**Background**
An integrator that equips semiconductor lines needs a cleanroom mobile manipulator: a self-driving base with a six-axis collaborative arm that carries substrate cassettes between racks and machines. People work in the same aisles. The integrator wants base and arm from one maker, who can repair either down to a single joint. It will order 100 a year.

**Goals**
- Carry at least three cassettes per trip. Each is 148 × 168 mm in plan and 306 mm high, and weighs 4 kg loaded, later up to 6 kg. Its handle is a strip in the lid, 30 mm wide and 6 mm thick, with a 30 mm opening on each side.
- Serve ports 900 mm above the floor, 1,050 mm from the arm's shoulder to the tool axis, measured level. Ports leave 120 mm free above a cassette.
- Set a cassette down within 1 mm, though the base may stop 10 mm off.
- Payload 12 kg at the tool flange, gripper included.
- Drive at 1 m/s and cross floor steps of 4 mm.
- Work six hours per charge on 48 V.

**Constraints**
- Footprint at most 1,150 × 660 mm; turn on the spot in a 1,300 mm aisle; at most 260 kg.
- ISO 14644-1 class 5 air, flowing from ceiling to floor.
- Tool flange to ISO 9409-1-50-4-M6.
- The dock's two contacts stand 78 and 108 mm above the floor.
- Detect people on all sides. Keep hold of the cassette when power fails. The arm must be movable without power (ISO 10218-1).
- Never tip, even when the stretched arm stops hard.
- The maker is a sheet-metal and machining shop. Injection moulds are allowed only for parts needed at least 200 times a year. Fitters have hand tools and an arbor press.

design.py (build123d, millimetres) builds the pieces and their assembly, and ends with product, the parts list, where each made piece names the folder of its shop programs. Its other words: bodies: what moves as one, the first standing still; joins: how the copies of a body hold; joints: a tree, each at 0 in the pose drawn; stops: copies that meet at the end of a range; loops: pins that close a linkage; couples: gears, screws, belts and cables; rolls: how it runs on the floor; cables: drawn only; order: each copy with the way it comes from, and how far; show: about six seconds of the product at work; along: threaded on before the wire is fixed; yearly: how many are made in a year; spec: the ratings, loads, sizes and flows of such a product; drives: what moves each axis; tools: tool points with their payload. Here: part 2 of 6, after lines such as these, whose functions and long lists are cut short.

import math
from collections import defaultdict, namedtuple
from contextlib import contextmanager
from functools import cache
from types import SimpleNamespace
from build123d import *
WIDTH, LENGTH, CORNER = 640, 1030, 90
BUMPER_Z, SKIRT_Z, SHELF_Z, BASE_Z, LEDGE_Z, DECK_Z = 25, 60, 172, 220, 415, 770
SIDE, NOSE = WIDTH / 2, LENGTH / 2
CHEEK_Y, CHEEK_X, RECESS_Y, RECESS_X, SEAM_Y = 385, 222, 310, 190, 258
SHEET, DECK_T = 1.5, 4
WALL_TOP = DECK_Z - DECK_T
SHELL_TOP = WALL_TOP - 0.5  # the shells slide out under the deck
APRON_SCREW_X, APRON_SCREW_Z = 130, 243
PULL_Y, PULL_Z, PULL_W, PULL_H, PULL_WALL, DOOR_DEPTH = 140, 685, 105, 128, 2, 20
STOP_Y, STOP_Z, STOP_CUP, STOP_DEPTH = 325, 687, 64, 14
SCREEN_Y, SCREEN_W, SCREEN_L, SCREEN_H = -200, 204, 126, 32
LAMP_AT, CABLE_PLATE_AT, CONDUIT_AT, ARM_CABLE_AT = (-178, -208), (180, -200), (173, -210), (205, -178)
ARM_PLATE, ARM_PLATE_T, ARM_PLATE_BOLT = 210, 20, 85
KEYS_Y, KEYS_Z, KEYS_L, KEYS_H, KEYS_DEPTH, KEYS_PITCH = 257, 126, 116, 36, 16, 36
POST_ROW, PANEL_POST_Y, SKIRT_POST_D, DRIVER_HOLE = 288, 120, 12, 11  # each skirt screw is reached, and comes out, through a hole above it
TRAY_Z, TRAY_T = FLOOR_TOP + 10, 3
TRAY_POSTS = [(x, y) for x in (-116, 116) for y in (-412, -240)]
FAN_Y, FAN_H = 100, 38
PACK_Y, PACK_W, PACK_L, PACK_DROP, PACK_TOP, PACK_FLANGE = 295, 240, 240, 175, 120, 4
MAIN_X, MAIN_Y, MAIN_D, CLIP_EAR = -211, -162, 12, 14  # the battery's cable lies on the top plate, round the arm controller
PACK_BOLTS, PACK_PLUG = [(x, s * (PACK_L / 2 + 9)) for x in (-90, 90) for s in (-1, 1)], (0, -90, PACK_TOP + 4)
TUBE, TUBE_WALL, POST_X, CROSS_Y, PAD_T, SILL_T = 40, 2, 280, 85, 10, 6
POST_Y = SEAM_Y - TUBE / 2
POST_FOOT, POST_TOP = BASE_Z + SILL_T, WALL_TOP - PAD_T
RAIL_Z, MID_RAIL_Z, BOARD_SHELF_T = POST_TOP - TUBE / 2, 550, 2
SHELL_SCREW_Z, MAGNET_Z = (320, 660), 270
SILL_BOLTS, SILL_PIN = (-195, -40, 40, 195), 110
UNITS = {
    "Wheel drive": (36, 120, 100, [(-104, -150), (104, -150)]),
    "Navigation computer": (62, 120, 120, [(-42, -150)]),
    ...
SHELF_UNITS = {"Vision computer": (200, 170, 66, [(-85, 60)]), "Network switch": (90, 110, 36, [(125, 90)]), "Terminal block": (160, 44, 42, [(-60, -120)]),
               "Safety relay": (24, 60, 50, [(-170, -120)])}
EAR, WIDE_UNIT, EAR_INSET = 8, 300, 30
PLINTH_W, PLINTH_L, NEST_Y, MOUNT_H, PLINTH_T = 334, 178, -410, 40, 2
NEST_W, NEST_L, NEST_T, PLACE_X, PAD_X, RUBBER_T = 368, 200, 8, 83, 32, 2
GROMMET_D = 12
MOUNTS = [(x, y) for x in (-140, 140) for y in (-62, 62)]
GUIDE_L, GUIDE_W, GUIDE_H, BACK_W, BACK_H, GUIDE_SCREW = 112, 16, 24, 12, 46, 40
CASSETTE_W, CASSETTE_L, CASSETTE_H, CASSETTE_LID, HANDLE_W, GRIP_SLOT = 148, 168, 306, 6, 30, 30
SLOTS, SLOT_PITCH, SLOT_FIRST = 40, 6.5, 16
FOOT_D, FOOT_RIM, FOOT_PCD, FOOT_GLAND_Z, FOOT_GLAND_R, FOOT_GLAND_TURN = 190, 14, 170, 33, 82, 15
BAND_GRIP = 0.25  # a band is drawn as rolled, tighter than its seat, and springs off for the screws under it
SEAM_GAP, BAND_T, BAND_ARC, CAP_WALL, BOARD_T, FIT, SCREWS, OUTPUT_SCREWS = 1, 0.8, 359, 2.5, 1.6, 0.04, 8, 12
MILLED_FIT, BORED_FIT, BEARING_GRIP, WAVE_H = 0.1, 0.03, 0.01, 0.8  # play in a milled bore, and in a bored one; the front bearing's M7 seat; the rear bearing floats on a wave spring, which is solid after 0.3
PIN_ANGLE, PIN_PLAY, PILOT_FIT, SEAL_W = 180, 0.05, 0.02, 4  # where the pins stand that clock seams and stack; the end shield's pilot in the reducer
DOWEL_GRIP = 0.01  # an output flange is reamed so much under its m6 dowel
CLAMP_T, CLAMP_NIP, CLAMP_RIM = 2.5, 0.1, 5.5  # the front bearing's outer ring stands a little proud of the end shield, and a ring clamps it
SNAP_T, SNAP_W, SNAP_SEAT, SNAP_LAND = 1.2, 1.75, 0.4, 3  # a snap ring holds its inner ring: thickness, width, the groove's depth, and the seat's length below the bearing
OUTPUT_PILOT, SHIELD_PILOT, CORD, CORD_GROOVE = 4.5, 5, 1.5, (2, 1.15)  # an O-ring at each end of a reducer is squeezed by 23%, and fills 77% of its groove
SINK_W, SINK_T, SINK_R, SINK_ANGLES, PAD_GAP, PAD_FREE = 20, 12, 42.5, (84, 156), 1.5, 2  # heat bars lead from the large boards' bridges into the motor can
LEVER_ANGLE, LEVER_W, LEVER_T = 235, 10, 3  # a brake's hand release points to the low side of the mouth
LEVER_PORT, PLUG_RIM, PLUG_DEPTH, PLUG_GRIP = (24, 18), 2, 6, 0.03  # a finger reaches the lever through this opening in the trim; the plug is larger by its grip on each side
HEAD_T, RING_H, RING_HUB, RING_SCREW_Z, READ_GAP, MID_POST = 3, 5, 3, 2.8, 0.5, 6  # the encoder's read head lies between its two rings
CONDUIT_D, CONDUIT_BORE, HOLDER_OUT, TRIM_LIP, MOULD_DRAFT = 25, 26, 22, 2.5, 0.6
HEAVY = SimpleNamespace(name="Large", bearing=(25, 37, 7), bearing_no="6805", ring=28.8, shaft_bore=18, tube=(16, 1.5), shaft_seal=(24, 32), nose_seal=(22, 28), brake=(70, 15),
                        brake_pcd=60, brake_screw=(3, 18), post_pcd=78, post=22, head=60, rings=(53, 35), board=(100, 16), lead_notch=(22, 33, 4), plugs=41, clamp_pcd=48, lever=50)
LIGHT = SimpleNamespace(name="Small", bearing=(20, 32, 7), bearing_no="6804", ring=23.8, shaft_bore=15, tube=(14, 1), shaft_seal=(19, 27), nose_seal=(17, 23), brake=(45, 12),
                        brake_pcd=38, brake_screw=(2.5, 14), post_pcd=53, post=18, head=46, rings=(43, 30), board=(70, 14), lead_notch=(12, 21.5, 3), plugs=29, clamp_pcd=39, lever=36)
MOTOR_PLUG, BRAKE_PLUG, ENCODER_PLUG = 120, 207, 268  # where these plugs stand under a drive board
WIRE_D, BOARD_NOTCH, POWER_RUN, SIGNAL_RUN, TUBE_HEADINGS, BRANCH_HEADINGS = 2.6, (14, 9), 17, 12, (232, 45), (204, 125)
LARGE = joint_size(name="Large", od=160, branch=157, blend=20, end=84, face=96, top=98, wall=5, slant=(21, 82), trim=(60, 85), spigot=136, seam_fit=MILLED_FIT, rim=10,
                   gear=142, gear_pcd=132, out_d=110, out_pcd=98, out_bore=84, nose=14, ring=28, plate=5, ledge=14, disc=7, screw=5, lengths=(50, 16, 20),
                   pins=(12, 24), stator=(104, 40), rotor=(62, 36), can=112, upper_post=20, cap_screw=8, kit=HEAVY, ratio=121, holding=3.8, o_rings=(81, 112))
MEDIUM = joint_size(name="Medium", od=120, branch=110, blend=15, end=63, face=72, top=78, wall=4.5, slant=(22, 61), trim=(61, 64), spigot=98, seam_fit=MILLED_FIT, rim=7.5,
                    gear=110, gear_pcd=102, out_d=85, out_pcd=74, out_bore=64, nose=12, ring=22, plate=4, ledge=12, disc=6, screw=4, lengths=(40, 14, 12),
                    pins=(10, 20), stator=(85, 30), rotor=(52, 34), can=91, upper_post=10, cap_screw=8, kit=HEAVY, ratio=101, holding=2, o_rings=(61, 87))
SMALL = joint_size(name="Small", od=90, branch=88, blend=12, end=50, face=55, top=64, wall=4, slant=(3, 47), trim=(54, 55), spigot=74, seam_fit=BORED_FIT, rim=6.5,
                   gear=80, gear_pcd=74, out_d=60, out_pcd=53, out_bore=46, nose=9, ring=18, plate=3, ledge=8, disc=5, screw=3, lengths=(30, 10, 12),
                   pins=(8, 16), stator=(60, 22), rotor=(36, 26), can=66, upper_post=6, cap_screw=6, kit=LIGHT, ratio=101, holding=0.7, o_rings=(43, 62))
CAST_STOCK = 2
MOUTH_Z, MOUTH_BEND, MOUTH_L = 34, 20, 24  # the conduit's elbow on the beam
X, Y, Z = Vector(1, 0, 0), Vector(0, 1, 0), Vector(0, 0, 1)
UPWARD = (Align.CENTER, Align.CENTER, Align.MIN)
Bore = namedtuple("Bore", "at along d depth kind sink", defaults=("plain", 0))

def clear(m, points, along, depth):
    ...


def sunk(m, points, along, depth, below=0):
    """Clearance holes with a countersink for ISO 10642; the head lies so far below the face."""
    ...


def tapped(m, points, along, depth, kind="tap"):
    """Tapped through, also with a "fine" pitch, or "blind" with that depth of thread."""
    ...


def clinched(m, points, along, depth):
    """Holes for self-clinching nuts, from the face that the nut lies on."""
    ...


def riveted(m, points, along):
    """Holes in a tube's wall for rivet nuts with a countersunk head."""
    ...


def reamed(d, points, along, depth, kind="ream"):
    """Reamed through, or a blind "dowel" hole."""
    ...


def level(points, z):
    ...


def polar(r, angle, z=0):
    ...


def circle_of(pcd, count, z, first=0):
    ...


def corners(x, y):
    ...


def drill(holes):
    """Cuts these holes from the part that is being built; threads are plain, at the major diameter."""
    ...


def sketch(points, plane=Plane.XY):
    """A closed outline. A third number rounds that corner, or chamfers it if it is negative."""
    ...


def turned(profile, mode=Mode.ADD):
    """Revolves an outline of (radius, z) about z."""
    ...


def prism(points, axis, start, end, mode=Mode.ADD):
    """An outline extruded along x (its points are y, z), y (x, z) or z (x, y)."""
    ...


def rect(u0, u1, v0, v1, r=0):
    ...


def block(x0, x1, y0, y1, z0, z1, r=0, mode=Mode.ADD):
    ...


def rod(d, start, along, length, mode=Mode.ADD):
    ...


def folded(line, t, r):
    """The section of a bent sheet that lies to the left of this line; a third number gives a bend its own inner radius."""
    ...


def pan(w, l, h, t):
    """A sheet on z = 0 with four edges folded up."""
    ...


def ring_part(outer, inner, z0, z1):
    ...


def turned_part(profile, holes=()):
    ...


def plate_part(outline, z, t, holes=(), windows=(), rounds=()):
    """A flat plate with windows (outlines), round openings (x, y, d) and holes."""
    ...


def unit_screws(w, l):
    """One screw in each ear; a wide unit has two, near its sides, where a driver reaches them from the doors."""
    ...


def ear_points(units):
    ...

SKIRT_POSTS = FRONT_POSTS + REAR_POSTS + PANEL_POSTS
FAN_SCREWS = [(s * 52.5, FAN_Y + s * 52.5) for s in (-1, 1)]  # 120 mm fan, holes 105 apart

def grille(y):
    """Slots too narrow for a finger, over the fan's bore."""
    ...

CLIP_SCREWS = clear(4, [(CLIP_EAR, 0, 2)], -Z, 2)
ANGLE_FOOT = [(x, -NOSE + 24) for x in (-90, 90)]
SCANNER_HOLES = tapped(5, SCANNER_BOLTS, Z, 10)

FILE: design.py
def make_scanner():
    with BuildPart() as p:
        turned([(0, 0), (54, 0, 2), (54, 34), (60, 36), (60, 43, 2), (40, 45), (46, 72), (46, 77, 2), (0, 77)])
        rod(10, polar(51, -15, 42.5), Z, 3, Mode.SUBTRACT)  # status lamp
        with Locations(Rot(0, 0, -60) * Pos(51, 0, 42.5)):  # display
            Box(10, 20, 3, align=UPWARD, mode=Mode.SUBTRACT)
        drill(SCANNER_HOLES)
    return p.part


def make_key_recess():
    """Stands in the rear skirt's window; z points out of the wall."""
    with BuildPart() as p:
        block(-KEYS_L / 2 - 3, KEYS_L / 2 + 3, -KEYS_H / 2 - 3, KEYS_H / 2 + 3, 0, 1.5, 17)
        block(0.3 - KEYS_L / 2, KEYS_L / 2 - 0.3, 0.3 - KEYS_H / 2, KEYS_H / 2 - 0.3, -KEYS_DEPTH - 2, 0, 13.7)
        block(2 - KEYS_L / 2, KEYS_L / 2 - 2, 2 - KEYS_H / 2, KEYS_H / 2 - 2, -KEYS_DEPTH, 2, 12, Mode.SUBTRACT)
        with Locations((0, 0, -KEYS_DEPTH)), GridLocations(KEYS_PITCH, 0, 3, 1):
            Cylinder(11.15, 6, mode=Mode.SUBTRACT)  # IEC 60947 hole, 22.3
    return p.part


def button(head, height):
    """A 22 mm panel device; the panel's face is z = 0."""
    return turned_part([(0, height), (head / 2, height, 3), (head / 2, height - 7), (9, height - 7), (9, 3), (14, 3), (14, 0), (11, 0), (11, -34), (0, -34)])


def make_key_switch():
    return button(26, 11)


def make_button_nut():
    return ring_part(28, 22, -5, 0)


# ================================================================ electrics
def boxed_unit(w, l, h):
    """A cased device with two rows of plugs on top and an ear at each end."""
    with BuildPart() as p:
        block(-w / 2, w / 2, -l / 2, l / 2, 0, h - 8, 3)
        block(-w / 2 + 4, w / 2 - 4, -l / 2 - 2 * EAR, l / 2 + 2 * EAR, 0, 3, 3)
        for y in (-l / 4, l / 4):
            block(-w / 2 + 6, w / 2 - 6, y - 7, y + 7, h - 8, h, 1)
        drill(clear(4, level(unit_screws(w, l), 3), -Z, 3))
    return p.part


TRAY_HOLES = clinched(4, level(ear_points(UNITS), TRAY_Z), Z, TRAY_T)
TRAY_SCREWS = clear(4, level(TRAY_POSTS, TRAY_Z + TRAY_T), -Z, TRAY_T)


def make_electrics_plate():
    return plate_part(rect(-126, 126, -422, -62, 6), TRAY_Z, TRAY_T, TRAY_HOLES + TRAY_SCREWS)


PACK_SCREWS = clear(6, level(PACK_BOLTS, PACK_FLANGE), -Z, PACK_FLANGE)


def make_battery():
    with BuildPart() as p:
        block(-PACK_W / 2, PACK_W / 2, -PACK_L / 2, PACK_L / 2, -PACK_DROP, PACK_TOP, 6)
        block(-PACK_W / 2 + 15, PACK_W / 2 - 15, -PACK_L / 2 - 18, PACK_L / 2 + 18, 0, PACK_FLANGE, 5)
        block(-25, 25, PACK_PLUG[1] - 13, PACK_PLUG[1] + 13, PACK_TOP, PACK_PLUG[2], 2)  # the power plug is also the service disconnect
        for x in (-75, 75):  # handles
            block(x - 25, x + 25, -50, 50, PACK_TOP - 32, PACK_TOP, 8, Mode.SUBTRACT)
            rod(10, (x, -50, PACK_TOP - 6), Y, 100)
        drill(PACK_SCREWS)
    return p.part


def make_cable_clip():
    r = MAIN_D / 2 + 1
    with BuildPart() as p:
        rod(2 * r, (0, -5, r), Y, 10)
        block(0, CLIP_EAR + 5, -5, 5, 0, 2)
        rod(MAIN_D + 0.2, (0, -5, r), Y, 10, Mode.SUBTRACT)
        drill(CLIP_SCREWS)
    return p.part


def make_fan():
    """It blows the body's air down through the floor plate; its blades and filter are left out"""
    with BuildPart() as p:
        block(-60, 60, -60, 60, 0, FAN_H, 6)
        rod(112, (0, 0, 0), Z, FAN_H - 4, Mode.SUBTRACT)
        for slot in grille(0):
            prism(slot, Z, FAN_H - 4, FAN_H, Mode.SUBTRACT)
        rod(46, (0, 0, 4), Z, FAN_H - 4)
        drill(clear(4, [(x, y - FAN_Y, FAN_H) for x, y in FAN_SCREWS], -Z, FAN_H))
    return p.part


# ================================================================ cabinet frame
def box_tube(axis, start, end, holes):
    with BuildPart() as p:
        prism(rect(-TUBE / 2, TUBE / 2, -TUBE / 2, TUBE / 2, 2 * TUBE_WALL), axis, start, end)
        inner = TUBE / 2 - TUBE_WALL
        prism(rect(-inner, inner, -inner, inner, TUBE_WALL), axis, start, end, Mode.SUBTRACT)
        drill(holes)
    return p.part


POST_SCREWS = clear(5, [(0, TUBE_WALL - TUBE / 2, z) for z in SHELL_SCREW_Z], -Y, TUBE_WALL + 1)
MAGNET_HOLES = [riveted(4, [(s * TUBE / 2, 0, MAGNET_Z)], X * -s) for s in (-1, 1)]
POST_HOLES = POST_SCREWS + [Bore(Vector(0, TUBE / 2, z), -Y, 12, TUBE_WALL + 1) for z in SHELL_SCREW_Z] + MAGNET_HOLES[0] + MAGNET_HOLES[1]
SIDE_RAIL_L, CROSS_RAIL_L, SHELF_SCREW_X = POST_Y - TUBE / 2, POST_X - TUBE / 2, 190
SIDE_RAIL_HOLES = riveted(5, [(TUBE / 2, s * PULL_Y, 0) for s in (-1, 1)], -X)
CROSS_RAIL_HOLES = riveted(4, [(s * SHELF_SCREW_X, 0, TUBE / 2) for s in (-1, 1)], -Z)
SILL_SCREWS = clear(6, [(0, y, SILL_T) for y in SILL_BOLTS], -Z, SILL_T)
SILL_HOLES = reamed(8.05, [(0, SILL_PIN, SILL_T)], -Z, SILL_T)
POST_CAP_HOLES = tapped(5, [(0, 0, PAD_T)], -Z, PAD_T)
ARM_PAD_HOLES = tapped(8, level(corners(ARM_PLATE_BOLT, ARM_PLATE_BOLT), PAD_T), -Z, PAD_T)
SHELF_Z_TOP = MID_RAIL_Z + TUBE / 2 + BOARD_SHELF_T
SHELF_HOLES = clinched(4, level(ear_points(SHELF_UNITS), 0), Z, BOARD_SHELF_T)
SHELF_SCREWS = clear(4, level(corners(SHELF_SCREW_X, POST_Y), BOARD_SHELF_T), -Z, BOARD_SHELF_T)


def make_frame_post():
    return box_tube(Z, POST_FOOT, POST_TOP, POST_HOLES)


def make_side_rail():
    return box_tube(Y, -SIDE_RAIL_L, SIDE_RAIL_L, SIDE_RAIL_HOLES)


def make_cross_rail():
    return box_tube(X, -CROSS_RAIL_L, CROSS_RAIL_L, CROSS_RAIL_HOLES)


def make_frame_sill():
    drivers = [(abs(x) - POST_X, math.copysign(1, x) * y, DRIVER_HOLE) for x, y in SKIRT_POSTS if abs(y) < SEAM_Y]  # one sill serves both sides
    return plate_part(rect(-28, TUBE / 2 - 0.5, 0.5 - SEAM_Y, SEAM_Y - 0.5, 3), 0, SILL_T, SILL_SCREWS + SILL_HOLES, rounds=drivers)


def make_post_cap():
    return plate_part(rect(-19.5, 19.5, -19.5, 19.5, 4), 0, PAD_T, POST_CAP_HOLES)


def make_arm_pad():
    return plate_part(rect(-120, 120, -100, 100, 8), 0, PAD_T, ARM_PAD_HOLES, rounds=[(0, 0, 90)])


def make_cabinet_shelf():
    return plate_part(rect(-222, 222, 4 - SEAM_Y, SEAM_Y - 4, 6), 0, BOARD_SHELF_T, SHELF_HOLES + SHELF_SCREWS, [rect(60, 214, -217, -110, 15), rect(-150, 150, 175, 205, 12)])


# ================================================================ cabinet skin: the front's pieces, turned half round, are those of the rear
APRON_SCREWS = clear(4, [(s * APRON_SCREW_X, -NOSE, APRON_SCREW_Z) for s in (-1, 1)], Y, SHEET)
CLINCH_SEATS = clinched(5, [(s * POST_X, -SEAM_Y - SHEET, z) for s in (-1, 1) for z in SHELL_SCREW_Z], Y, SHEET)
ANGLE_HOLES = clinched(4, [(s * APRON_SCREW_X, SHEET + 2 - NOSE, APRON_SCREW_Z) for s in (-1, 1)], -Y, 2)
ANGLE_SCREWS = clear(4, level(ANGLE_FOOT, BASE_Z + 2), -Z, 2)
LEDGE_SCREWS = clear(6, [(x, NEST_Y + y, LEDGE_Z - SHEET) for x, y in MOUNTS], Z, SHEET)


def make_apron():
    lip, r = POST_X - 14, CORNER - SHEET
    with BuildPart() as p:
        line = [(-lip, -SEAM_Y), (-SIDE, -SEAM_Y), (-SIDE, -NOSE, r), (SIDE, -NOSE, r), (SIDE, -SEAM_Y), (lip, -SEAM_Y)]
        prism(folded(line, SHEET, SHEET), Z, BASE_Z, SHELL_TOP)
        block(-WIDTH, WIDTH, -LENGTH, -CHEEK_Y, LEDGE_Z - SHEET, DECK_Z, mode=Mode.SUBTRACT)
        rod(STOP_CUP, (-SIDE, -STOP_Y, STOP_Z), X, SHEET, Mode.SUBTRACT)
        drill(APRON_SCREWS + CLINCH_SEATS)
    return p.part


def make_ledge():
    half = [(SIDE, -NOSE, CORNER), (SIDE, -CHEEK_Y), (SIDE - SHEET, -CHEEK_Y), (SIDE - SHEET, 8 - RECESS_Y)]
    outline = half + [(-q[0], *q[1:]) for q in half[::-1]]
    return plate_part(outline, LEDGE_Z - SHEET, SHEET, LEDGE_SCREWS, rounds=[(s * PLACE_X, NEST_Y, GROMMET_D) for s in (-1, 1)])


def make_grommet():
    r = GROMMET_D / 2
    return turned_part([(2.1, 2), (r + 2, 2, 1), (r + 2, 0), (r, 0), (r, -SHEET), (r + 0.7, -SHEET), (r - 0.5, -SHEET - 2), (2.1, -SHEET - 2)])


def make_recess_liner():
    half = [(RECESS_X, -RECESS_Y), (CHEEK_X, -CHEEK_Y), (SIDE - SHEET, -CHEEK_Y)]
    with BuildPart() as p:
        prism(folded([(-x, y) for x, y in half[::-1]] + half, SHEET, 3), Z, LEDGE_Z, SHELL_TOP)
    return p.part


def make_apron_angle():
    with BuildPart() as p:
        prism(folded([(SHEET - NOSE, APRON_SCREW_Z + 12), (SHEET - NOSE, BASE_Z), (31 - NOSE, BASE_Z)], 2, 2), X, -150, 150)
        drill(ANGLE_HOLES + ANGLE_SCREWS)
    return p.part


DOOR_Z = (BASE_Z + WALL_TOP) / 2


def make_door():
    """Its face is z = 0, and its folded edges point into the cabinet."""
    with BuildPart() as p:
        pan(2 * SEAM_Y - 2, WALL_TOP - BASE_Z - 2, DOOR_DEPTH - 1, SHEET)
        for x in (-PULL_Y, PULL_Y):
            block(x - PULL_W / 2 + 4, x + PULL_W / 2 - 4, PULL_Z - DOOR_Z - PULL_H / 2 + 4, PULL_Z - DOOR_Z + PULL_H / 2 - 4, 0, SHEET, 3, Mode.SUBTRACT)
    return p.part


PULL_SCREWS = clear(5, [(0, RAIL_Z - PULL_Z, 3 - DOOR_DEPTH)], -Z, 3)


def pull_pockets(inset, top, depth, mode=Mode.ADD):
    w, h = PULL_W / 2 - 4.3 - inset, PULL_H / 2 - 4.3 - inset
    for y0, y1 in ((-h, 24 - inset), (36 + inset, h)):
        with BuildPart() as pocket:
            extrude(sketch(rect(-w, w, y0, y1, 4 - inset), Plane.XY.offset(top)), top + depth, dir=-Z, taper=1.5)
            fillet(pocket.edges().group_by(Axis.Z)[0], 3 - inset)
        add(pocket.part, mode=mode)


def make_door_pull():
    """Two pockets with a finger rail between them; the screw in the upper one holds the door to the frame."""
    with BuildPart() as p:
        block(-PULL_W / 2, PULL_W / 2, -PULL_H / 2, PULL_H / 2, 0, PULL_WALL, 4)
        pull_pockets(0, 0, DOOR_DEPTH)
        pull_pockets(PULL_WALL, PULL_WALL, DOOR_DEPTH - 3, Mode.SUBTRACT)
        drill(PULL_SCREWS)
    return p.part


def make_door_magnet():
    return turned_part([(0, -10), (2, -10), (2, 0), (10, 0), (10, DOOR_DEPTH - SHEET, -0.5), (0, DOOR_DEPTH - SHEET)])


def make_stop_cup():
    r = STOP_CUP / 2
    return turned_part([(11.15, -STOP_DEPTH), (r - 3, -STOP_DEPTH, 2), (r - 2.3, 1.5), (r + 4, 1.5, 0.7), (r + 4, 0), (r - 0.3, 0), (r - 0.8, -STOP_DEPTH - 2, 3), (11.15, -STOP_DEPTH - 2)])


DECK_SCREWS = sunk(5, level(corners(POST_X, POST_Y), DECK_T), -Z, DECK_T)
CABLE_PLATE_BOLTS = corners(37, 42)
DECK_NUTS = clinched(4, [(CABLE_PLATE_AT[0] + x, CABLE_PLATE_AT[1] + y, 0) for x, y in CABLE_PLATE_BOLTS], Z, DECK_T)
DECK_HOLES = DECK_SCREWS + DECK_NUTS


def make_deck():
    half = [(-SIDE, -CHEEK_Y, 2), (-CHEEK_X, -CHEEK_Y, 4), (-RECESS_X, -RECESS_Y, 3), (RECESS_X, -RECESS_Y, 3), (CHEEK_X, -CHEEK_Y, 4), (SIDE, -CHEEK_Y, 2)]
    screen = rect(7 - SCREEN_W / 2, SCREEN_W / 2 - 7, SCREEN_Y + 7 - SCREEN_L / 2, SCREEN_Y + SCREEN_L / 2 - 7, 3)
    cables = rect(CABLE_PLATE_AT[0] - 31, CABLE_PLATE_AT[0] + 40, CABLE_PLATE_AT[1] - 33, CABLE_PLATE_AT[1] + 35, 6)
    bolts = clear(8, level(corners(ARM_PLATE_BOLT, ARM_PLATE_BOLT), DECK_T), -Z, DECK_T)
    return plate_part(half + [(-x, -y, r) for x, y, r in half], 0, DECK_T, DECK_HOLES + bolts, [screen, cables], [(*LAMP_AT, 22.3)])


SCREEN_BOLTS = [(-37.5, 0), (37.5, 0)]
SCREEN_HOLES, SCREEN_SCREWS = tapped(4, level(SCREEN_BOLTS, -SCREEN_H), Z, 8), clear(4, level(SCREEN_BOLTS, -SCREEN_H - 2), Z, 2)


def make_screen():
    with BuildPart() as p:
        block(-SCREEN_W / 2, SCREEN_W / 2, -SCREEN_L / 2, SCREEN_L / 2, 0, 2, 4)
        block(7.5 - SCREEN_W / 2, SCREEN_W / 2 - 7.5, 7.5 - SCREEN_L / 2, SCREEN_L / 2 - 7.5, -SCREEN_H, 0, 3)
        drill(SCREEN_HOLES)
    return p.part


def make_screen_clamp():
    """It bears on the deck from below, and draws the screen down on its gasket"""
    x, z = SCREEN_W / 2, -SCREEN_H - 2
    with BuildPart() as p:
        prism(folded([(-x, -DECK_T), (-x, z), (x, z), (x, -DECK_T)], 2, 2), Y, -22, 22)
        rod(22, (0, 0, z), Z, 2, Mode.SUBTRACT)
        drill(SCREEN_SCREWS)
    return p.part


def make_lamp_foot():
    return turned_part([(0, 12), (26, 12), (26, 0), (11, 0), (11, -18), (0, -18)])


def make_lamp_dome():
    return turned_part([(0, 12), (25, 12), (25, 46, 22), (0, 46)])


CABLE_PLATE_T = 4
CONDUIT_SEAT, GLAND_SEAT = (Vector(*at) - Vector(*CABLE_PLATE_AT) + Z * CABLE_PLATE_T for at in (CONDUIT_AT, ARM_CABLE_AT))
CABLE_PLATE_SCREWS = clear(4, level(CABLE_PLATE_BOLTS, CABLE_PLATE_T), -Z, CABLE_PLATE_T)
CABLE_PLATE_HOLES = tapped(16, [GLAND_SEAT], -Z, CABLE_PLATE_T)


def make_cable_plate():
    return plate_part(rect(-45, 45, -50, 50, 5), 0, CABLE_PLATE_T, CABLE_PLATE_SCREWS + CABLE_PLATE_HOLES, rounds=[(CONDUIT_SEAT.X, CONDUIT_SEAT.Y, 32.5)])


def make_conduit_gland():
    """Its claws lock in the conduit's ribs; they are left out"""
    r = CONDUIT_BORE / 2
    return turned_part([(r, -18, -1), (16, -18), (16, 0), (20, 0), (20, 8), (17.5, 10), (17.5, 34, -1.5), (r, 34, -1.5)])


def make_conduit_elbow():
    """The same fitting with a quarter bend: the conduit leaves it level, toward -x, and so passes under the wrist's housings as J6 turns"""
    rise, r = MOUTH_Z - MOUTH_BEND, CONDUIT_BORE / 2
    with BuildPart() as p:
        turned([(r, -18, -1), (16, -18), (16, 0), (20, 0), (20, 8), (16, 10), (16, rise), (r, rise)])
        with BuildSketch(Plane.XY.offset(rise)) as section:
            Circle(16)
            Circle(r, mode=Mode.SUBTRACT)
        revolve(section.sketch, Axis((-MOUTH_BEND, 0, rise), -Y), 90)
        with Locations(Plane((-MOUTH_BEND, 0, MOUTH_Z), z_dir=-X)):
            add(turned_part([(r, 0), (17.5, 0), (17.5, MOUTH_L, -1.5), (r, MOUTH_L, -1.5)]))
    return p.part


def make_conduit_nut():
    return ring_part(39, 32, -6, 0)


def make_cable_gland():
    """EN 62444, M16 x 1.5"""
    with BuildPart() as p:
        turned([(5.2, -8), (8, -8), (8, 0), (7.6, 0), (7.6, 6), (10.5, 6), (10.5, 25, 3), (5.2, 25)])
        with BuildSketch():
            RegularPolygon(9.5, 6, major_radius=False)
            Circle(5.2, mode=Mode.SUBTRACT)
        extrude(amount=3.5)
    return p.part


FOOT_BOLTS, FOOT_PINS = circle_of(FOOT_PCD, 4, 0, 45), circle_of(FOOT_PCD, 2, 0, 90)
ARM_PLATE_CBORE, ARM_PLATE_CBORE_D, ARM_PLATE_EDGE = 8.5, 15, 1.5
ARM_PLATE_SCREWS = clear(8, level(corners(ARM_PLATE_BOLT, ARM_PLATE_BOLT), ARM_PLATE_T - ARM_PLATE_CBORE), -Z, ARM_PLATE_T - ARM_PLATE_CBORE)
ARM_PLATE_HOLES = tapped(8, [b + Z * ARM_PLATE_T for b in FOOT_BOLTS], -Z, ARM_PLATE_T) + reamed(8, [b + Z * ARM_PLATE_T for b in FOOT_PINS], -Z, ARM_PLATE_T)
ARM_PLATE_OUTLINE = rect(-ARM_PLATE / 2, ARM_PLATE / 2, -ARM_PLATE / 2, ARM_PLATE / 2, 12)


def make_arm_plate():
    with BuildPart() as p:
        prism(ARM_PLATE_OUTLINE, Z, 0, ARM_PLATE_T)
        chamfer(p.edges().group_by(Axis.Z)[-1], ARM_PLATE_EDGE)
        with Locations(*[h.at for h in ARM_PLATE_SCREWS]):
            Cylinder(ARM_PLATE_CBORE_D / 2, ARM_PLATE_CBORE, align=UPWARD, mode=Mode.SUBTRACT)
        drill(ARM_PLATE_SCREWS + ARM_PLATE_HOLES)
    return p.part


# ================================================================ nest, about the middle of its two places
FRONT_GUIDE_Y, BACK_GUIDE_Y = -CASSETTE_L / 2 - 1 - GUIDE_W / 2, CASSETTE_L / 2 + 1 + BACK_W / 2
SIDE_GUIDE_X = (-2 * PLACE_X, 0, 2 * PLACE_X)
GUIDE_BOLTS = ([(x, s * GUIDE_SCREW) for x in SIDE_GUIDE_X for s in (-1, 1)]
               + [(a * PLACE_X + s * GUIDE_SCREW, y) for a in (-1, 1) for y in (FRONT_GUIDE_Y, BACK_GUIDE_Y) for s in (-1, 1)])
NEST_GUIDE_SCREWS, NEST_SCREWS = sunk(4, level(GUIDE_BOLTS, 0), Z, NEST_T), sunk(6, level(MOUNTS, NEST_T), -Z, NEST_T)
NEST_FRONT = FRONT_GUIDE_Y - GUIDE_W / 2 - 2
NEST_HOLES = (NEST_GUIDE_SCREWS + NEST_SCREWS + tapped(12, [(s * PLACE_X, 0, NEST_T) for s in (-1, 1)], -Z, NEST_T)
              + tapped(4, [(x, NEST_FRONT, NEST_T / 2) for x in (-112, 0, 112)], Y, 6, "blind"))
GUIDE_HOLES = tapped(4, [(s * GUIDE_SCREW, 0, 0) for s in (-1, 1)], Z, 10, "blind")
MOUNT_HOLES = tapped(6, [(0, 0, 0)], Z, 12) + tapped(6, [(0, 0, MOUNT_H)], -Z, 12)
GUIDE_LEAD = 4


def make_nest_tray():
    return plate_part(rect(-NEST_W / 2, NEST_W / 2, NEST_FRONT, NEST_FRONT + NEST_L + 1, 6), 0, NEST_T, NEST_HOLES)


def make_nest_plinth():
    """Upside down: its edges hang round the rubber mounts."""
    with BuildPart() as p:
        pan(PLINTH_W, PLINTH_L, MOUNT_H - 1, PLINTH_T)
        drill(clear(6, level(MOUNTS, 0), Z, PLINTH_T) + [Bore(Vector(s * PLACE_X, 0, 0), Z, 22, PLINTH_T) for s in (-1, 1)])
    return p.part


def guide(w, h):
    with BuildPart() as p:
        block(-GUIDE_L / 2, GUIDE_L / 2, -w / 2, w / 2, 0, h)
        chamfer(p.edges().group_by(Axis.Z)[-1], GUIDE_LEAD)
        drill(GUIDE_HOLES)
    return p.part


def make_nest_guide():
    return guide(GUIDE_W, GUIDE_H)


def make_back_guide():
    return guide(BACK_W, BACK_H)


def make_nest_pad():
    return plate_part(rect(-12.5, 12.5, -52, 52, 2), 0, RUBBER_T)


def make_nest_mount():
    return turned_part(rect(0, 15, 0, MOUNT_H), MOUNT_HOLES)


def make_sensor_nut():
    with BuildPart() as p:
        with BuildSketch():
            RegularPolygon(9, 6, major_radius=False)
        extrude(amount=6)
        turned([(6, 0), (9, 0), (11, 1.5), (11, 4.5), (9, 6), (6, 6)], Mode.INTERSECT)
    return p.part


def make_nest_sensor():
    return turned_part([(0, 0), (6, 0, -0.5), (6, -32), (0, -32)])


# ================================================================ cassette, the load
COMB_X, TIE_T, TIE_Y = CASSETTE_W / 2 - 3, 3, (-62, 0, 62)


def make_cassette():
    with BuildPart() as p:
        block(-COMB_X, COMB_X, -CASSETTE_L / 2, CASSETTE_L / 2, 0, CASSETTE_H, 3)
        block(9 - COMB_X, COMB_X - 9, -CASSETTE_L, CASSETTE_L / 2 - 4, CASSETTE_LID, CASSETTE_H - CASSETTE_LID, mode=Mode.SUBTRACT)
        with Locations(*[(0, -2, SLOT_FIRST + k * SLOT_PITCH) for k in range(SLOTS)]):
            Box(2 * COMB_X - 10, CASSETTE_L - 4, 3, align=UPWARD, mode=Mode.SUBTRACT)
        for x in (-HANDLE_W / 2 - GRIP_SLOT, HANDLE_W / 2):
            block(x, x + GRIP_SLOT, -58, 58, CASSETTE_H - CASSETTE_LID, CASSETTE_H, 4, Mode.SUBTRACT)
        with Locations(*level([(s * (COMB_X - 5), y) for s in (-1, 1) for y in TIE_Y] + [(0, s * 68) for s in (-1, 1)], CASSETTE_H)):  # the lid's screw heads
            Cylinder(3.5, 1.2, mode=Mode.SUBTRACT)
    return p.part


def make_cassette_tie():
    with BuildPart() as p:
        block(0, TIE_T, -6, 6, 0, CASSETTE_H)
        with Locations(*[Plane((TIE_T, 0, CASSETTE_H * k / 4), z_dir=-X) for k in (1, 2, 3)]):
            Cylinder(3, 0.6, align=UPWARD, mode=Mode.SUBTRACT)
    return p.part


def make_substrate():
    with BuildPart() as p:
        block(5.5 - COMB_X, COMB_X - 5.5, 2 - CASSETTE_L / 2, CASSETTE_L / 2 - 4, 0, 1.2)
    return p.part


# ================================================================ arm: each link ends in a socket that takes the next spigot
def radial(r, z):
    return [(polar(r, a, z), -polar(1, a)) for a in (360 * (k + 0.5) / SCREWS for k in range(SCREWS))]


def socket_holes(s, at=Location()):
    """Countersunk holes under the seam band. The socket's face is z = 0 of at, and it opens to +z."""
    r = s.branch / 2 - BAND_T
    return [h for p, way in radial(r, -s.band / 2) for h in sunk(s.screw, [point(at, p)], heading(at, way), r - s.spigot / 2 + 1)]


def spigot_pin(s, z=0):
    """It clocks the seam, and carries torque beside the screws."""
    return reamed(s.screw, [polar(s.spigot / 2, PIN_ANGLE, z - s.band / 2)], -polar(1, PIN_ANGLE), s.rim + 1)


def spigot_holes(s, z=0):
    return [h for p, way in radial(s.spigot / 2, z - s.band / 2) for h in tapped(s.screw, [p], way, s.rim + 1)] + spigot_pin(s, z)


def slot_depth(s):
    return (s.band + s.screw + 1) / 2


def cut_pin_slot(s, at):
    """The spigot's pin slides into it; the band covers it."""
    with Locations(at * Rot(0, 0, PIN_ANGLE) * Pos(s.spigot / 2 - 1, 0, -slot_depth(s))):
        Box(s.branch / 2, s.screw + PIN_PLAY, slot_depth(s), align=(Align.MIN, Align.CENTER, Align.MIN), mode=Mode.SUBTRACT)


def spigot_outline(s, z=0):
    """From the inside of the rim round to the shoulder at z."""
    end, r = z - s.band + 1, s.spigot / 2 - s.seam_fit / 2
    return [(s.spigot / 2 - s.rim, end, -0.5), (r, end, -0.5), (r, z)]


def cut_socket(s, at):
    depth, r = s.band - 0.5, s.spigot / 2
    with Locations(at):
        add(turned_part([(0, -depth), (r, -depth), (r, -0.5), (r + 0.5, 0), (0, 0)]), mode=Mode.SUBTRACT)
        add(ring_part(s.branch + 2 * s.blend, s.branch - 2 * BAND_T, -s.band, 0), mode=Mode.SUBTRACT)
    cut_pin_slot(s, at)
    drill(socket_holes(s, at))


def frame(origin, z, x):
    return Plane(Vector(origin), x_dir=x, z_dir=z).location


def point(at, p=(0, 0, 0)):
    return (at * Pos(Vector(p))).position


def heading(at, way=Z):
    return point(at, way) - point(at)


def branch_of(s):
    return frame((s.face, 0, 0), X, Z)


def slant_plane(s, cut):
    far, near = cut
    return Plane((0, 0, (far + near) / 2), x_dir=(s.od, 0, near - far), z_dir=(far - near, 0, s.od))

@cache
def tee(r, branch, blend):
    """A barrel and its branch, blended, both longer than the housing."""
    with BuildPart() as p:
        Cylinder(r, 4 * r, rotation=(0, 0, 180))
        rod(branch, (0, 0, 0), X, 2 * r)
        fillet(p.edges().filter_by(GeomType.BSPLINE), blend)
    return p.part


def housing_room(s, reach=0):
    """The hollow as it is cast, with stock on the seats; it runs past the three mouths by reach."""
    bore, ledge = s.gear / 2 - CAST_STOCK, s.can / 2 + 1 - CAST_STOCK
    with BuildPart() as branch:
        rod(s.spigot - 2 * CAST_STOCK, (0, 0, 0), X, s.face + reach)
        rod(s.od, (0, 0, s.ledge1), -Z, s.od, Mode.SUBTRACT)
    with BuildPart() as p:
        turned([(0, -s.end - reach), (bore, -s.end - reach), (bore, s.seat - CAST_STOCK, 1.5), (ledge, s.seat - CAST_STOCK), (ledge, s.ledge1),
                (s.r - s.wall, s.ledge1, 1.5), (s.r - s.wall, s.top + reach), (0, s.top + reach)])
        add(branch.part)
    return p.part


def stack_pin(s, z, depth, play=PIN_PLAY):
    """One dowel runs from the ledge through motor can and end shield into the reducer."""
    return reamed(s.screw + play, [polar(s.gear_pcd / 2, PIN_ANGLE, z)], Z, depth)


def ledge_holes(s):
    return tapped(s.screw, circle_of(s.gear_pcd, SCREWS, s.seat, 180 / SCREWS), Z, s.ledge + 1) + stack_pin(s, s.seat, s.ledge + 1, 0)


def housing(s):
    with BuildPart() as p:
        add(tee(s.r, s.branch, s.blend))
        block(-s.od, s.face, -s.od, s.od, -s.end, s.top, mode=Mode.INTERSECT)
        split(bisect_by=slant_plane(s, s.slant), keep=Keep.BOTTOM)
        add(housing_room(s), mode=Mode.SUBTRACT)
        r = s.bore / 2
        turned([(0, -s.end), (r + 0.5, -s.end), (r, 0.5 - s.end), (r, s.seat), (s.can / 2 + 1, s.seat), (s.can / 2 + 1, s.ledge1), (0, s.ledge1)], Mode.SUBTRACT)
        cut_socket(s, branch_of(s))
        drill(ledge_holes(s))
    return p.part


def skin(s, z, start=0, way=1):
    """The radius of trim and cap at z, with the mould's draft; start: so much further in."""
    return s.r - start - way * (z - s.slant[0]) * math.tan(math.radians(MOULD_DRAFT))


def lever_outline(rim=0):
    w, h = (size / 2 + rim for size in LEVER_PORT)
    return rect(-w, w, -h, h, 8 + rim)


def lever_port(s):
    """The opening's place on the trim, just above the brake's lever and under the drive board: z points out, y up."""
    z, out = s.back + s.kit.brake[1] + 5, polar(1, LEVER_ANGLE)
    return frame(polar(skin(s, z - LEVER_PORT[1] / 2 - PLUG_RIM), LEVER_ANGLE, z), out, Z.cross(out))


def make_lever_plug():
    """One for all joints: it is soft, and its head bends onto the trim. Two fingers draw it out by its rib. Drawn free"""
    with BuildPart() as p:
        prism(lever_outline(PLUG_GRIP), Z, -PLUG_DEPTH, 0)
        prism(lever_outline(PLUG_RIM), Z, 0, 2)
        block(-8, 8, -1.5, 1.5, 2, 9)
    return p.part


def trim(s):
    """The bright wedge under the cap; its lip centres both in the housing."""
    low, lip = slant_plane(s, s.slant), s.wall + 0.8
    wall = lambda inner, outer: [(inner(-10), -10), (outer(-10), -10), (outer(s.top), s.top), (inner(s.top), s.top)]
    bore, outside = lambda z: skin(s, z, lip + 2.2, -1), lambda z: skin(s, z)
    with BuildPart() as p:
        turned(wall(bore, outside))
        split(bisect_by=low, keep=Keep.TOP)
        turned(wall(bore, lambda z: s.r - lip))
        split(bisect_by=low.offset(-TRIM_LIP), keep=Keep.TOP)
        split(bisect_by=low.offset(1.8), keep=Keep.BOTTOM)
        turned(wall(lambda z: skin(s, z, CAP_WALL + 0.7, -1), outside))
        split(bisect_by=slant_plane(s, s.trim), keep=Keep.BOTTOM)
        with BuildPart(mode=Mode.SUBTRACT):
            turned(rect(s.r - lip, s.od, -20, s.top))
            split(bisect_by=low, keep=Keep.BOTTOM)
        with Locations(lever_port(s)):
            add(plate_part(lever_outline(), -10, 12), mode=Mode.SUBTRACT)
    return p.part


def cap_screws(s):
    """They hold the cap to the posts of the drive board"""
    return clear(3, circle_of(s.kit.post_pcd, 3, s.post_top + 3, 60), -Z, 3)


def cap(s):
    edge = s.od / 20
    with BuildPart() as p:
        turned([(0, s.top), (skin(s, s.top), s.top, edge), (skin(s, 0), 0), (skin(s, 0, CAP_WALL), 0), (skin(s, s.top, CAP_WALL), s.top - CAP_WALL, edge - CAP_WALL), (0, s.top - CAP_WALL)])
        split(bisect_by=slant_plane(s, s.trim), keep=Keep.TOP)
        h = s.top - s.post_top - CAP_WALL
        with Locations(*circle_of(s.kit.post_pcd, 3, s.post_top, 60)):
            add(turned_part([(0, 0), (5.2, 0, 1), (5.5, h, 1), (7, h), (7, h + 1), (0, h + 1)]))
        with Locations(*[h.at for h in cap_screws(s)]):
            Cone(3.1, 3.35, s.top - s.post_top - 3, align=UPWARD, mode=Mode.SUBTRACT)
        drill(cap_screws(s))
    return p.part


def seam_band(s):
    """A split spring band over the screws."""
    with BuildPart() as p:
        revolve(sketch(rect(s.branch / 2 - BAND_T - BAND_GRIP, s.branch / 2 - BAND_GRIP, 0.2 - s.band, -0.2), Plane.XZ), Axis.Z, BAND_ARC)
    return p.part


# ---------------------------------------------------------------- inside a joint
def output_outline(s):
    """Its pilot carries an O-ring, and its boss the seal that runs on the rotor shaft's nose; the centre tube is bonded in against a lip."""
    (d, wall), seal, back = s.kit.tube, s.kit.nose_seal[1] / 2, s.out - s.disc
    pilot, bore, face, top = s.out_bore / 2 - FIT / 2, d / 2 + MILLED_FIT / 2, s.out + OUTPUT_PILOT, s.hub_from - 1
    return spigot_outline(s, s.seam) + [(s.gear / 2 - 0.5, s.seam), (s.gear / 2 - 0.5, s.out, -0.5), (pilot, s.out), (pilot, face, -0.5), (seal + 3, face), (seal + 3, top, -0.5),
                                        (seal, top, -0.5), (seal, top - SEAL_W), (bore, top - SEAL_W, -0.5), (bore, back + 1.5), (d / 2 - wall, back + 1.5), (d / 2 - wall, back, -0.8),
                                        (s.spigot / 2 - s.rim, back)]


def output_screws(s):
    return clear(s.screw, circle_of(s.out_pcd, OUTPUT_SCREWS, s.out - s.disc), Z, s.disc)


def output_pin(s, z):
    return polar(s.out_pcd / 2, 180 / OUTPUT_SCREWS, z)


def flange_holes(s):
    return output_screws(s) + reamed(s.screw - DOWEL_GRIP, [output_pin(s, s.out - s.disc)], Z, s.disc) + spigot_holes(s, s.seam)


def pilot_groove(s):
    """For the O-ring, which seals inside the ring of screws: diameter, and z from and to."""
    return s.out_bore - 2 * CORD_GROOVE[1], s.out + 1, s.out + 1 + CORD_GROOVE[0]


def output_flange(s):
    d, z0, z1 = pilot_groove(s)
    with BuildPart() as p:
        turned(output_outline(s))
        turned(rect(d / 2, s.out_bore / 2, z0, z1), Mode.SUBTRACT)
        drill(flange_holes(s))
    return p.part


def o_ring(bore):
    with BuildPart() as p:
        Torus((bore + CORD) / 2, CORD / 2)
    return p.part


def ring_screws(s, z, depth):
    return clear(s.screw, circle_of(s.gear_pcd, SCREWS, z, 180 / SCREWS), Z, depth)


def shield_outline(s):
    """A pilot centres it in the reducer, and its hub holds the seal that keeps the grease from motor and brake."""
    seat, seal = (s.kit.bearing[1] - BEARING_GRIP) / 2, s.kit.shaft_seal[1] / 2
    r, pilot, face, lip = s.gear / 2 - FIT / 2, s.stator[0] / 2 - FIT / 2, s.ring1 + s.plate, s.kit.bearing[1] / 2 - 2
    spigot, foot, low = s.out_bore / 2 - 1 - PILOT_FIT / 2, s.ring1 - SHIELD_PILOT, s.hub_to + 0.5
    return [(seal, low, -0.5), (seal + 3, low, -0.5), (seal + 3, foot), (spigot, foot, -0.5), (spigot, s.ring1), (r, s.ring1, -0.5), (r, face), (pilot, face), (pilot, s.shield_top, -0.5),
            (seat, s.shield_top, -0.5), (seat, s.front), (lip, s.front), (lip, s.front - 0.5), (seal - 1, s.front - 0.5), (seal - 1, low + SEAL_W), (seal, low + SEAL_W)]


def clamp_bolts(kit, z):
    return circle_of(kit.clamp_pcd, 4, z, 45)


def clamp_screws(kit):
    return sunk(3, clamp_bolts(kit, CLAMP_T), -Z, CLAMP_T)


def bearing_clamp(kit):
    """With the snap ring it fixes the rotor against the wave generator's thrust, which reverses when the joint brakes."""
    return turned_part(rect(kit.bearing[1] / 2 - 2, kit.clamp_pcd / 2 + CLAMP_RIM, 0, CLAMP_T), clamp_screws(kit))


def shield_holes(s):
    return ring_screws(s, s.ring1, s.plate) + stack_pin(s, s.ring1, s.plate) + tapped(3, clamp_bolts(s.kit, s.shield_top), -Z, 6.5, "blind")


def end_shield(s):
    return turned_part(shield_outline(s), shield_holes(s))


def can_outline(s):
    outer, width = s.kit.bearing[1] + FIT / 2, s.kit.bearing[2] + WAVE_H
    r, bore, face, lip = s.gear / 2 - FIT / 2, s.stator[0] / 2 + FIT / 2, s.ring1 + s.plate, outer / 2 - 2
    return [(bore, face, -0.5), (r, face), (r, s.seat, -0.5), (s.can / 2, s.seat), (s.can / 2, s.back, -7 if s is LARGE else -0.5), (lip, s.back), (lip, s.rear + width), (outer / 2, s.rear + width),
            (outer / 2, s.rear, -0.5), (bore - 1, s.rear), (bore - 1, s.stator1), (bore, s.stator1)]


SINK_H, SINK_BOLTS = HEAVY.post + HEAD_T + MID_POST - PAD_GAP, [(0, -5), (0, 5)]
SINKS, SINK_SCREWS = [Rot(0, 0, a) * Pos(SINK_R, 0) for a in SINK_ANGLES], sunk(3, level(SINK_BOLTS, SINK_H), -Z, SINK_H)
SINK_OUTLINE = rect(-SINK_T / 2, SINK_T / 2, -SINK_W / 2, SINK_W / 2)


def make_heat_bar():
    """Through pads and bars a board has about 2 K/W to the can: 9.5 W at the rated 20 A lift it 15 K above that."""
    return plate_part(SINK_OUTLINE, 0, SINK_H, SINK_SCREWS)


def make_gap_pad():
    """Drawn free; the board presses it down."""
    return plate_part(SINK_OUTLINE, 0, PAD_FREE)


def can_holes(s):
    t, face = s.back - s.rear, s.ring1 + s.plate
    bars = [point(at, (*b, s.back)) for at in SINKS for b in SINK_BOLTS if s.kit is HEAVY]
    return (ring_screws(s, face, s.plate) + stack_pin(s, face, s.plate) + tapped(s.kit.brake_screw[0], circle_of(s.kit.brake_pcd, 3, s.back, 30), -Z, t)
            + tapped(3, circle_of(s.kit.post_pcd, 3, s.back, 60), -Z, t) + tapped(3, bars, -Z, 6.5, "blind"))


def motor_can(s):
    """The motor's leads pass the notch in its back with their plug on."""
    w, inner, r = s.kit.lead_notch
    with BuildPart() as p:
        turned(can_outline(s))
        extrude(sketch(rect(inner, s.od, -w / 2, w / 2, r), Plane((0, 0, s.stator1 + 1), x_dir=polar(1, MOTOR_PLUG), z_dir=Z)), s.back - s.stator1, mode=Mode.SUBTRACT)
        drill(can_holes(s))
    return p.part


def shaft_outline(s, stock=0):
    """stock: what is left for grinding on the seats of bearings and seals."""
    d, outer, width = s.kit.bearing
    bore, end, seat, shoulder, drum = s.kit.shaft_bore / 2, d / 2 - 0.5 - FIT / 2, d / 2 + 0.005 + stock, s.kit.ring / 2 - 0.3, s.rotor[1] / 2 - FIT / 2
    nose, tail, inner = s.kit.nose_seal[0] / 2 + stock, s.head - READ_GAP, s.front + width
    return [(bore, s.nose_end), (nose, s.nose_end, -0.3), (nose, s.hub_from), (end + stock, s.hub_from, -0.3), (end + stock, s.front - SNAP_LAND), (seat, s.front - SNAP_LAND, -0.3), (seat, inner),
            (shoulder, inner), (shoulder, inner + CLAMP_T + 1), (drum, inner + CLAMP_T + 1, -0.5), (drum, s.stator1 - 2), (drum + 2, s.stator1 - 2), (drum + 2, s.rear - 2),
            (shoulder, s.rear - 2), (shoulder, s.rear), (seat, s.rear), (seat, s.rear + width + 1, -0.3), (end, s.rear + width + 1), (end, tail, -0.5), (bore, tail)]


def snap_groove(s):
    """Diameter, and z from and to."""
    return s.kit.bearing[0] - 2 * SNAP_SEAT, s.front - SNAP_T - 0.05, s.front


def snap_ring(kit):
    r = kit.bearing[0] / 2 - SNAP_SEAT
    with BuildPart() as p:
        revolve(sketch(rect(r, r + SNAP_W, -SNAP_T, 0), Plane.XZ), Axis.Z, 345)
    return p.part


def flat_at(kit):
    return kit.bearing[0] / 2 - 1.3


def shaft_flats(s):
    """They drive the wave generator, the brake disc and the motor's encoder ring."""
    return [(s.hub_from, s.hub_to), (s.back, s.head - READ_GAP)]


def rotor_shaft(s):
    d, *groove = snap_groove(s)
    with BuildPart() as p:
        turned(shaft_outline(s))
        turned(rect(d / 2, s.r, *groove), Mode.SUBTRACT)
        for z0, z1 in shaft_flats(s):
            block(flat_at(s.kit), s.r, -s.r, s.r, z0, z1, mode=Mode.SUBTRACT)
    return p.part


def cut_d_bore(kit, z0, z1):
    with BuildSketch(Plane.XY.offset(z0)) as bore:
        Circle(kit.bearing[0] / 2 - 0.5)
        split(bisect_by=Plane.YZ.offset(flat_at(kit) + 0.03), keep=Keep.BOTTOM)
    extrude(bore.sketch, z1 - z0, dir=Z, mode=Mode.SUBTRACT)


def tube_ends(s):
    return s.out - s.disc + 1.5, s.board - READ_GAP


def centre_tube(s):
    d, wall = s.kit.tube
    return ring_part(d, d - 2 * wall, *tube_ends(s))


def gear_ring(s):
    """The fixed part of the strain-wave unit: outer race of the crossed rollers, and the flexspline, with the groove for the O-ring against the end shield."""
    race, cup, mid = s.out_d / 2 + 0.05, s.out_bore / 2 - 0.1, s.ring0 + s.ring / 2 - 2
    inner, outer = ((s.o_rings[1] + CORD + side * CORD_GROOVE[0]) / 2 for side in (-1, 1))
    floor = s.ring1 - CORD_GROOVE[1]
    profile = [(race, s.ring0), (s.gear / 2 - 0.01, s.ring0, -0.5), (s.gear / 2 - 0.01, s.ring1, -0.5), (outer, s.ring1), (outer, floor), (inner, floor), (inner, s.ring1), (cup - 0.9, s.ring1),
               (cup - 0.9, s.nose_end), (cup, s.nose_end), (cup, s.ring1 - 3), (race, s.ring1 - 3), (race, mid + 3), (race + 3, mid + 3), (race + 3, mid - 3), (race, mid - 3)]
    return turned_part(profile, ring_screws(s, s.ring0, s.ring) + stack_pin(s, s.ring1 - s.pins[1] / 2, s.pins[1] / 2))


def gear_output_holes(s):
    return tapped(s.screw, circle_of(s.out_pcd, OUTPUT_SCREWS, s.out), Z, s.lengths[1] - s.disc + 2)


def gear_output(s):
    """Circular spline and inner race. The output flange's dowel slides into it, so that no press force crosses the rollers."""
    r, mid = s.out_d / 2, s.ring0 + s.ring / 2 - 2
    profile = [(s.out_bore / 2, s.out, -0.5), (r, s.out, -0.5), (r, mid - 2.95), (r + 3, mid - 2.95), (r + 3, mid + 2.95), (r, mid + 2.95), (r, s.ring1 - 3.5), (s.out_bore / 2, s.ring1 - 3.5)]
    return turned_part(profile, gear_output_holes(s) + reamed(s.screw + PIN_PLAY, [output_pin(s, s.out)], Z, s.pins[0] / 2))


def wave_generator(s):
    z0, r, hub, dish = s.nose_end, s.out_bore / 2 - 1.1, s.kit.bearing[0] / 2 + 3, s.kit.nose_seal[1] / 2 + 4
    with BuildPart() as p:
        turned([(0, s.hub_from), (dish, s.hub_from), (dish, z0), (r, z0), (r, z0 + s.nose), (hub, z0 + s.nose), (hub, s.hub_to), (0, s.hub_to)])
        cut_d_bore(s.kit, z0, s.hub_to)
    return p.part


def lip_seal(size):
    """A shaft seal on z = 0, its lip toward -z."""
    lip, r = size[0] / 2 - FIT / 2, size[1] / 2
    return turned_part([(lip, 0.5), (lip + 0.8, 0.5), (r - 1, SEAL_W - 1.2), (r - 1, 0), (r, 0), (r, SEAL_W), (lip + 1.2, SEAL_W), (lip, 1.5)])


def output_seal(s):
    z0, z1, r, lip = s.out + 0.5, s.ring0 - s.screw - 0.5, s.bore / 2, s.out_d / 2
    return turned_part([(lip, z0 + 0.5), (lip + 2, z0), (r, z0), (r, z1), (r - 2, z1), (r - 2, z0 + 2), (lip + 2, z0 + 2), (lip, z0 + 3)])


def stator(s):
    return turned_part([(s.rotor[0] / 2 + 0.5, s.stator0, 2), (s.stator[0] / 2, s.stator0, -0.5), (s.stator[0] / 2, s.stator1), (s.rotor[0] / 2 + 0.5, s.stator1, 2)])


def rotor(s):
    return ring_part(*s.rotor, s.stator0 + 2, s.stator1 - 2)


def raceway(kit, play):
    """The row of balls, as one ridge on the inner ring"""
    r, width = kit.ring / 2 + play, kit.bearing[2]
    return [(r, 0), (r, width / 2 - 1 - play), (r + 0.7, width / 2 - 1 - play), (r + 0.7, width / 2 + 1 + play), (r, width / 2 + 1 + play), (r, width)]


def bearing_inner(kit):
    return turned_part([(kit.bearing[0] / 2, kit.bearing[2]), (kit.bearing[0] / 2, 0)] + raceway(kit, 0))


def bearing_outer(kit):
    return turned_part([(kit.bearing[1] / 2, kit.bearing[2]), (kit.bearing[1] / 2, 0)] + raceway(kit, 0.05))


def wave_spring(kit):
    """As fitted; its waves are left out"""
    return ring_part(kit.bearing[1] - 0.5, kit.bearing[1] - 4.5, 0, WAVE_H)


def brake_screws(kit):
    m, h = kit.brake_screw[0], kit.brake[1]
    return clear(m, circle_of(kit.brake_pcd, 3, h - m - 0.5, 30), -Z, h - m - 0.5)


def brake(kit):
    """Through the opening in the trim, a finger on its lever lifts the armature, and the joint can be turned without power (ISO 10218-1, 5.13). The lever springs back; it is drawn at rest"""
    (d, h), hub, disc = kit.brake, kit.bearing[0] / 2 + 2.5, kit.brake_pcd / 2 - 3.2
    with BuildPart() as p:
        turned([(hub, 0), (d / 2, 0), (d / 2, h), (hub, h), (hub, h - 2.3), (disc, h - 2.3), (disc, h - 4.7), (hub, h - 4.7)])
        with BuildSketch(Plane.XY.offset(h - 5 - LEVER_T)):
            with PolarLocations((kit.lever + disc) / 2, 1, LEVER_ANGLE):
                SlotOverall(kit.lever - disc, LEVER_W)
        extrude(amount=LEVER_T)
        with Locations(*[b.at for b in brake_screws(kit)]):
            Cylinder(kit.brake_screw[0], h, align=UPWARD, mode=Mode.SUBTRACT)
        drill(brake_screws(kit))
    return p.part


def brake_disc(kit):
    h, hub, disc = kit.brake[1], kit.bearing[0] / 2 + 2, kit.brake_pcd / 2 - 3.7
    with BuildPart() as p:
        turned([(0, 0), (hub, 0), (hub, h - 4.5), (disc, h - 4.5), (disc, h - 2.5), (hub, h - 2.5), (hub, h), (0, h)])
        cut_d_bore(kit, 0, h)
    return p.part


def ring_thread(outer, inner):
    """For the set screw of an encoder ring."""
    return tapped(3, [(outer, 0, RING_SCREW_Z)], -X, outer - inner + 0.3)


def motor_encoder(kit):
    with BuildPart() as p:
        turned(rect(0, kit.rings[0] / 2, 0, RING_H))
        cut_d_bore(kit, 0, RING_H)
        drill(ring_thread(kit.rings[0] / 2, flat_at(kit)))
    return p.part


def output_encoder(kit):
    bore, hub, r = kit.tube[0] / 2 + FIT / 2, kit.tube[0] / 2 + RING_HUB, kit.rings[1] / 2
    return turned_part([(bore, 0), (r, 0), (r, 1.2), (hub, 1.2), (hub, RING_H), (bore, RING_H)], ring_thread(hub, bore))


def board_screws(kit):
    return circle_of(kit.post_pcd, 3, 0, 60)


def encoder_head(kit):
    """It reads each ring all the way round, one on either face; a bush in its bore steadies the centre tube."""
    with BuildPart() as p:
        turned(rect(kit.tube[0] / 2 + 1, kit.head / 2, 0, HEAD_T))
        with BuildSketch():
            with PolarLocations(kit.post_pcd / 2 - 6, 3, 60):
                SlotCenterToCenter(12, 8)
        extrude(amount=HEAD_T)
        drill([Bore(b, Z, 3.1, HEAD_T) for b in board_screws(kit)])
    return p.part


def tube_bush(kit):
    return ring_part(kit.tube[0] + 2, kit.tube[0] + 0.06, 0, HEAD_T)


def wire_bush(kit):
    """It is slit, so that it goes round the wires once their plugs are through, and keeps them off the flange's edge. Drawn closed"""
    r = kit.tube[0] / 2 - kit.tube[1]
    return turned_part([(r - 0.8, -1.2, 0.7), (r + 2, -1.2), (r + 2, 0), (r + 0.05, 0), (r + 0.05, 1.5), (r - 0.1, 1.5), (r - 0.1, 5), (r - 0.8, 5)])


def board_notch(kit):
    (w, deep), r = BOARD_NOTCH, kit.board[0] / 2
    return rect(r - deep, r + deep, -w / 2, w / 2, 2)


def bus_risers(kit):
    """Where the power pair and the signal cable rise through a board: from the centre tube, and from the branch."""
    r = kit.board[0] / 2 - 3
    return [polar(1.2, a) for a in TUBE_HEADINGS], [Vector(r, -2), Vector(r, 3)]


def drive_board(kit):
    with BuildPart() as p:
        turned(rect(kit.board[1] / 2, kit.board[0] / 2, 0, BOARD_T))
        prism(board_notch(kit), Z, 0, BOARD_T, Mode.SUBTRACT)
        drill([Bore(b, Z, 3.2, BOARD_T) for b in board_screws(kit)])
    return p.part


def make_large_drive_board():
    return drive_board(HEAVY)


def make_small_drive_board():
    return drive_board(LIGHT)


# ---------------------------------------------------------------- the joints' pieces in their three sizes
def make_large_housing():
    return housing(LARGE)


def make_medium_housing():
    return housing(MEDIUM)


def make_small_housing():
    return housing(SMALL)


def make_large_trim():
    return trim(LARGE)


def make_medium_trim():
    return trim(MEDIUM)


def make_small_trim():
    return trim(SMALL)


def make_large_cap():
    return cap(LARGE)


def make_medium_cap():
    return cap(MEDIUM)


def make_small_cap():
    return cap(SMALL)


def make_large_band():
    return seam_band(LARGE)


def make_medium_band():
    return seam_band(MEDIUM)


def make_small_band():
    return seam_band(SMALL)


def make_large_output_flange():
    return output_flange(LARGE)


def make_medium_output_flange():
    return output_flange(MEDIUM)


def make_small_output_flange():
    return output_flange(SMALL)
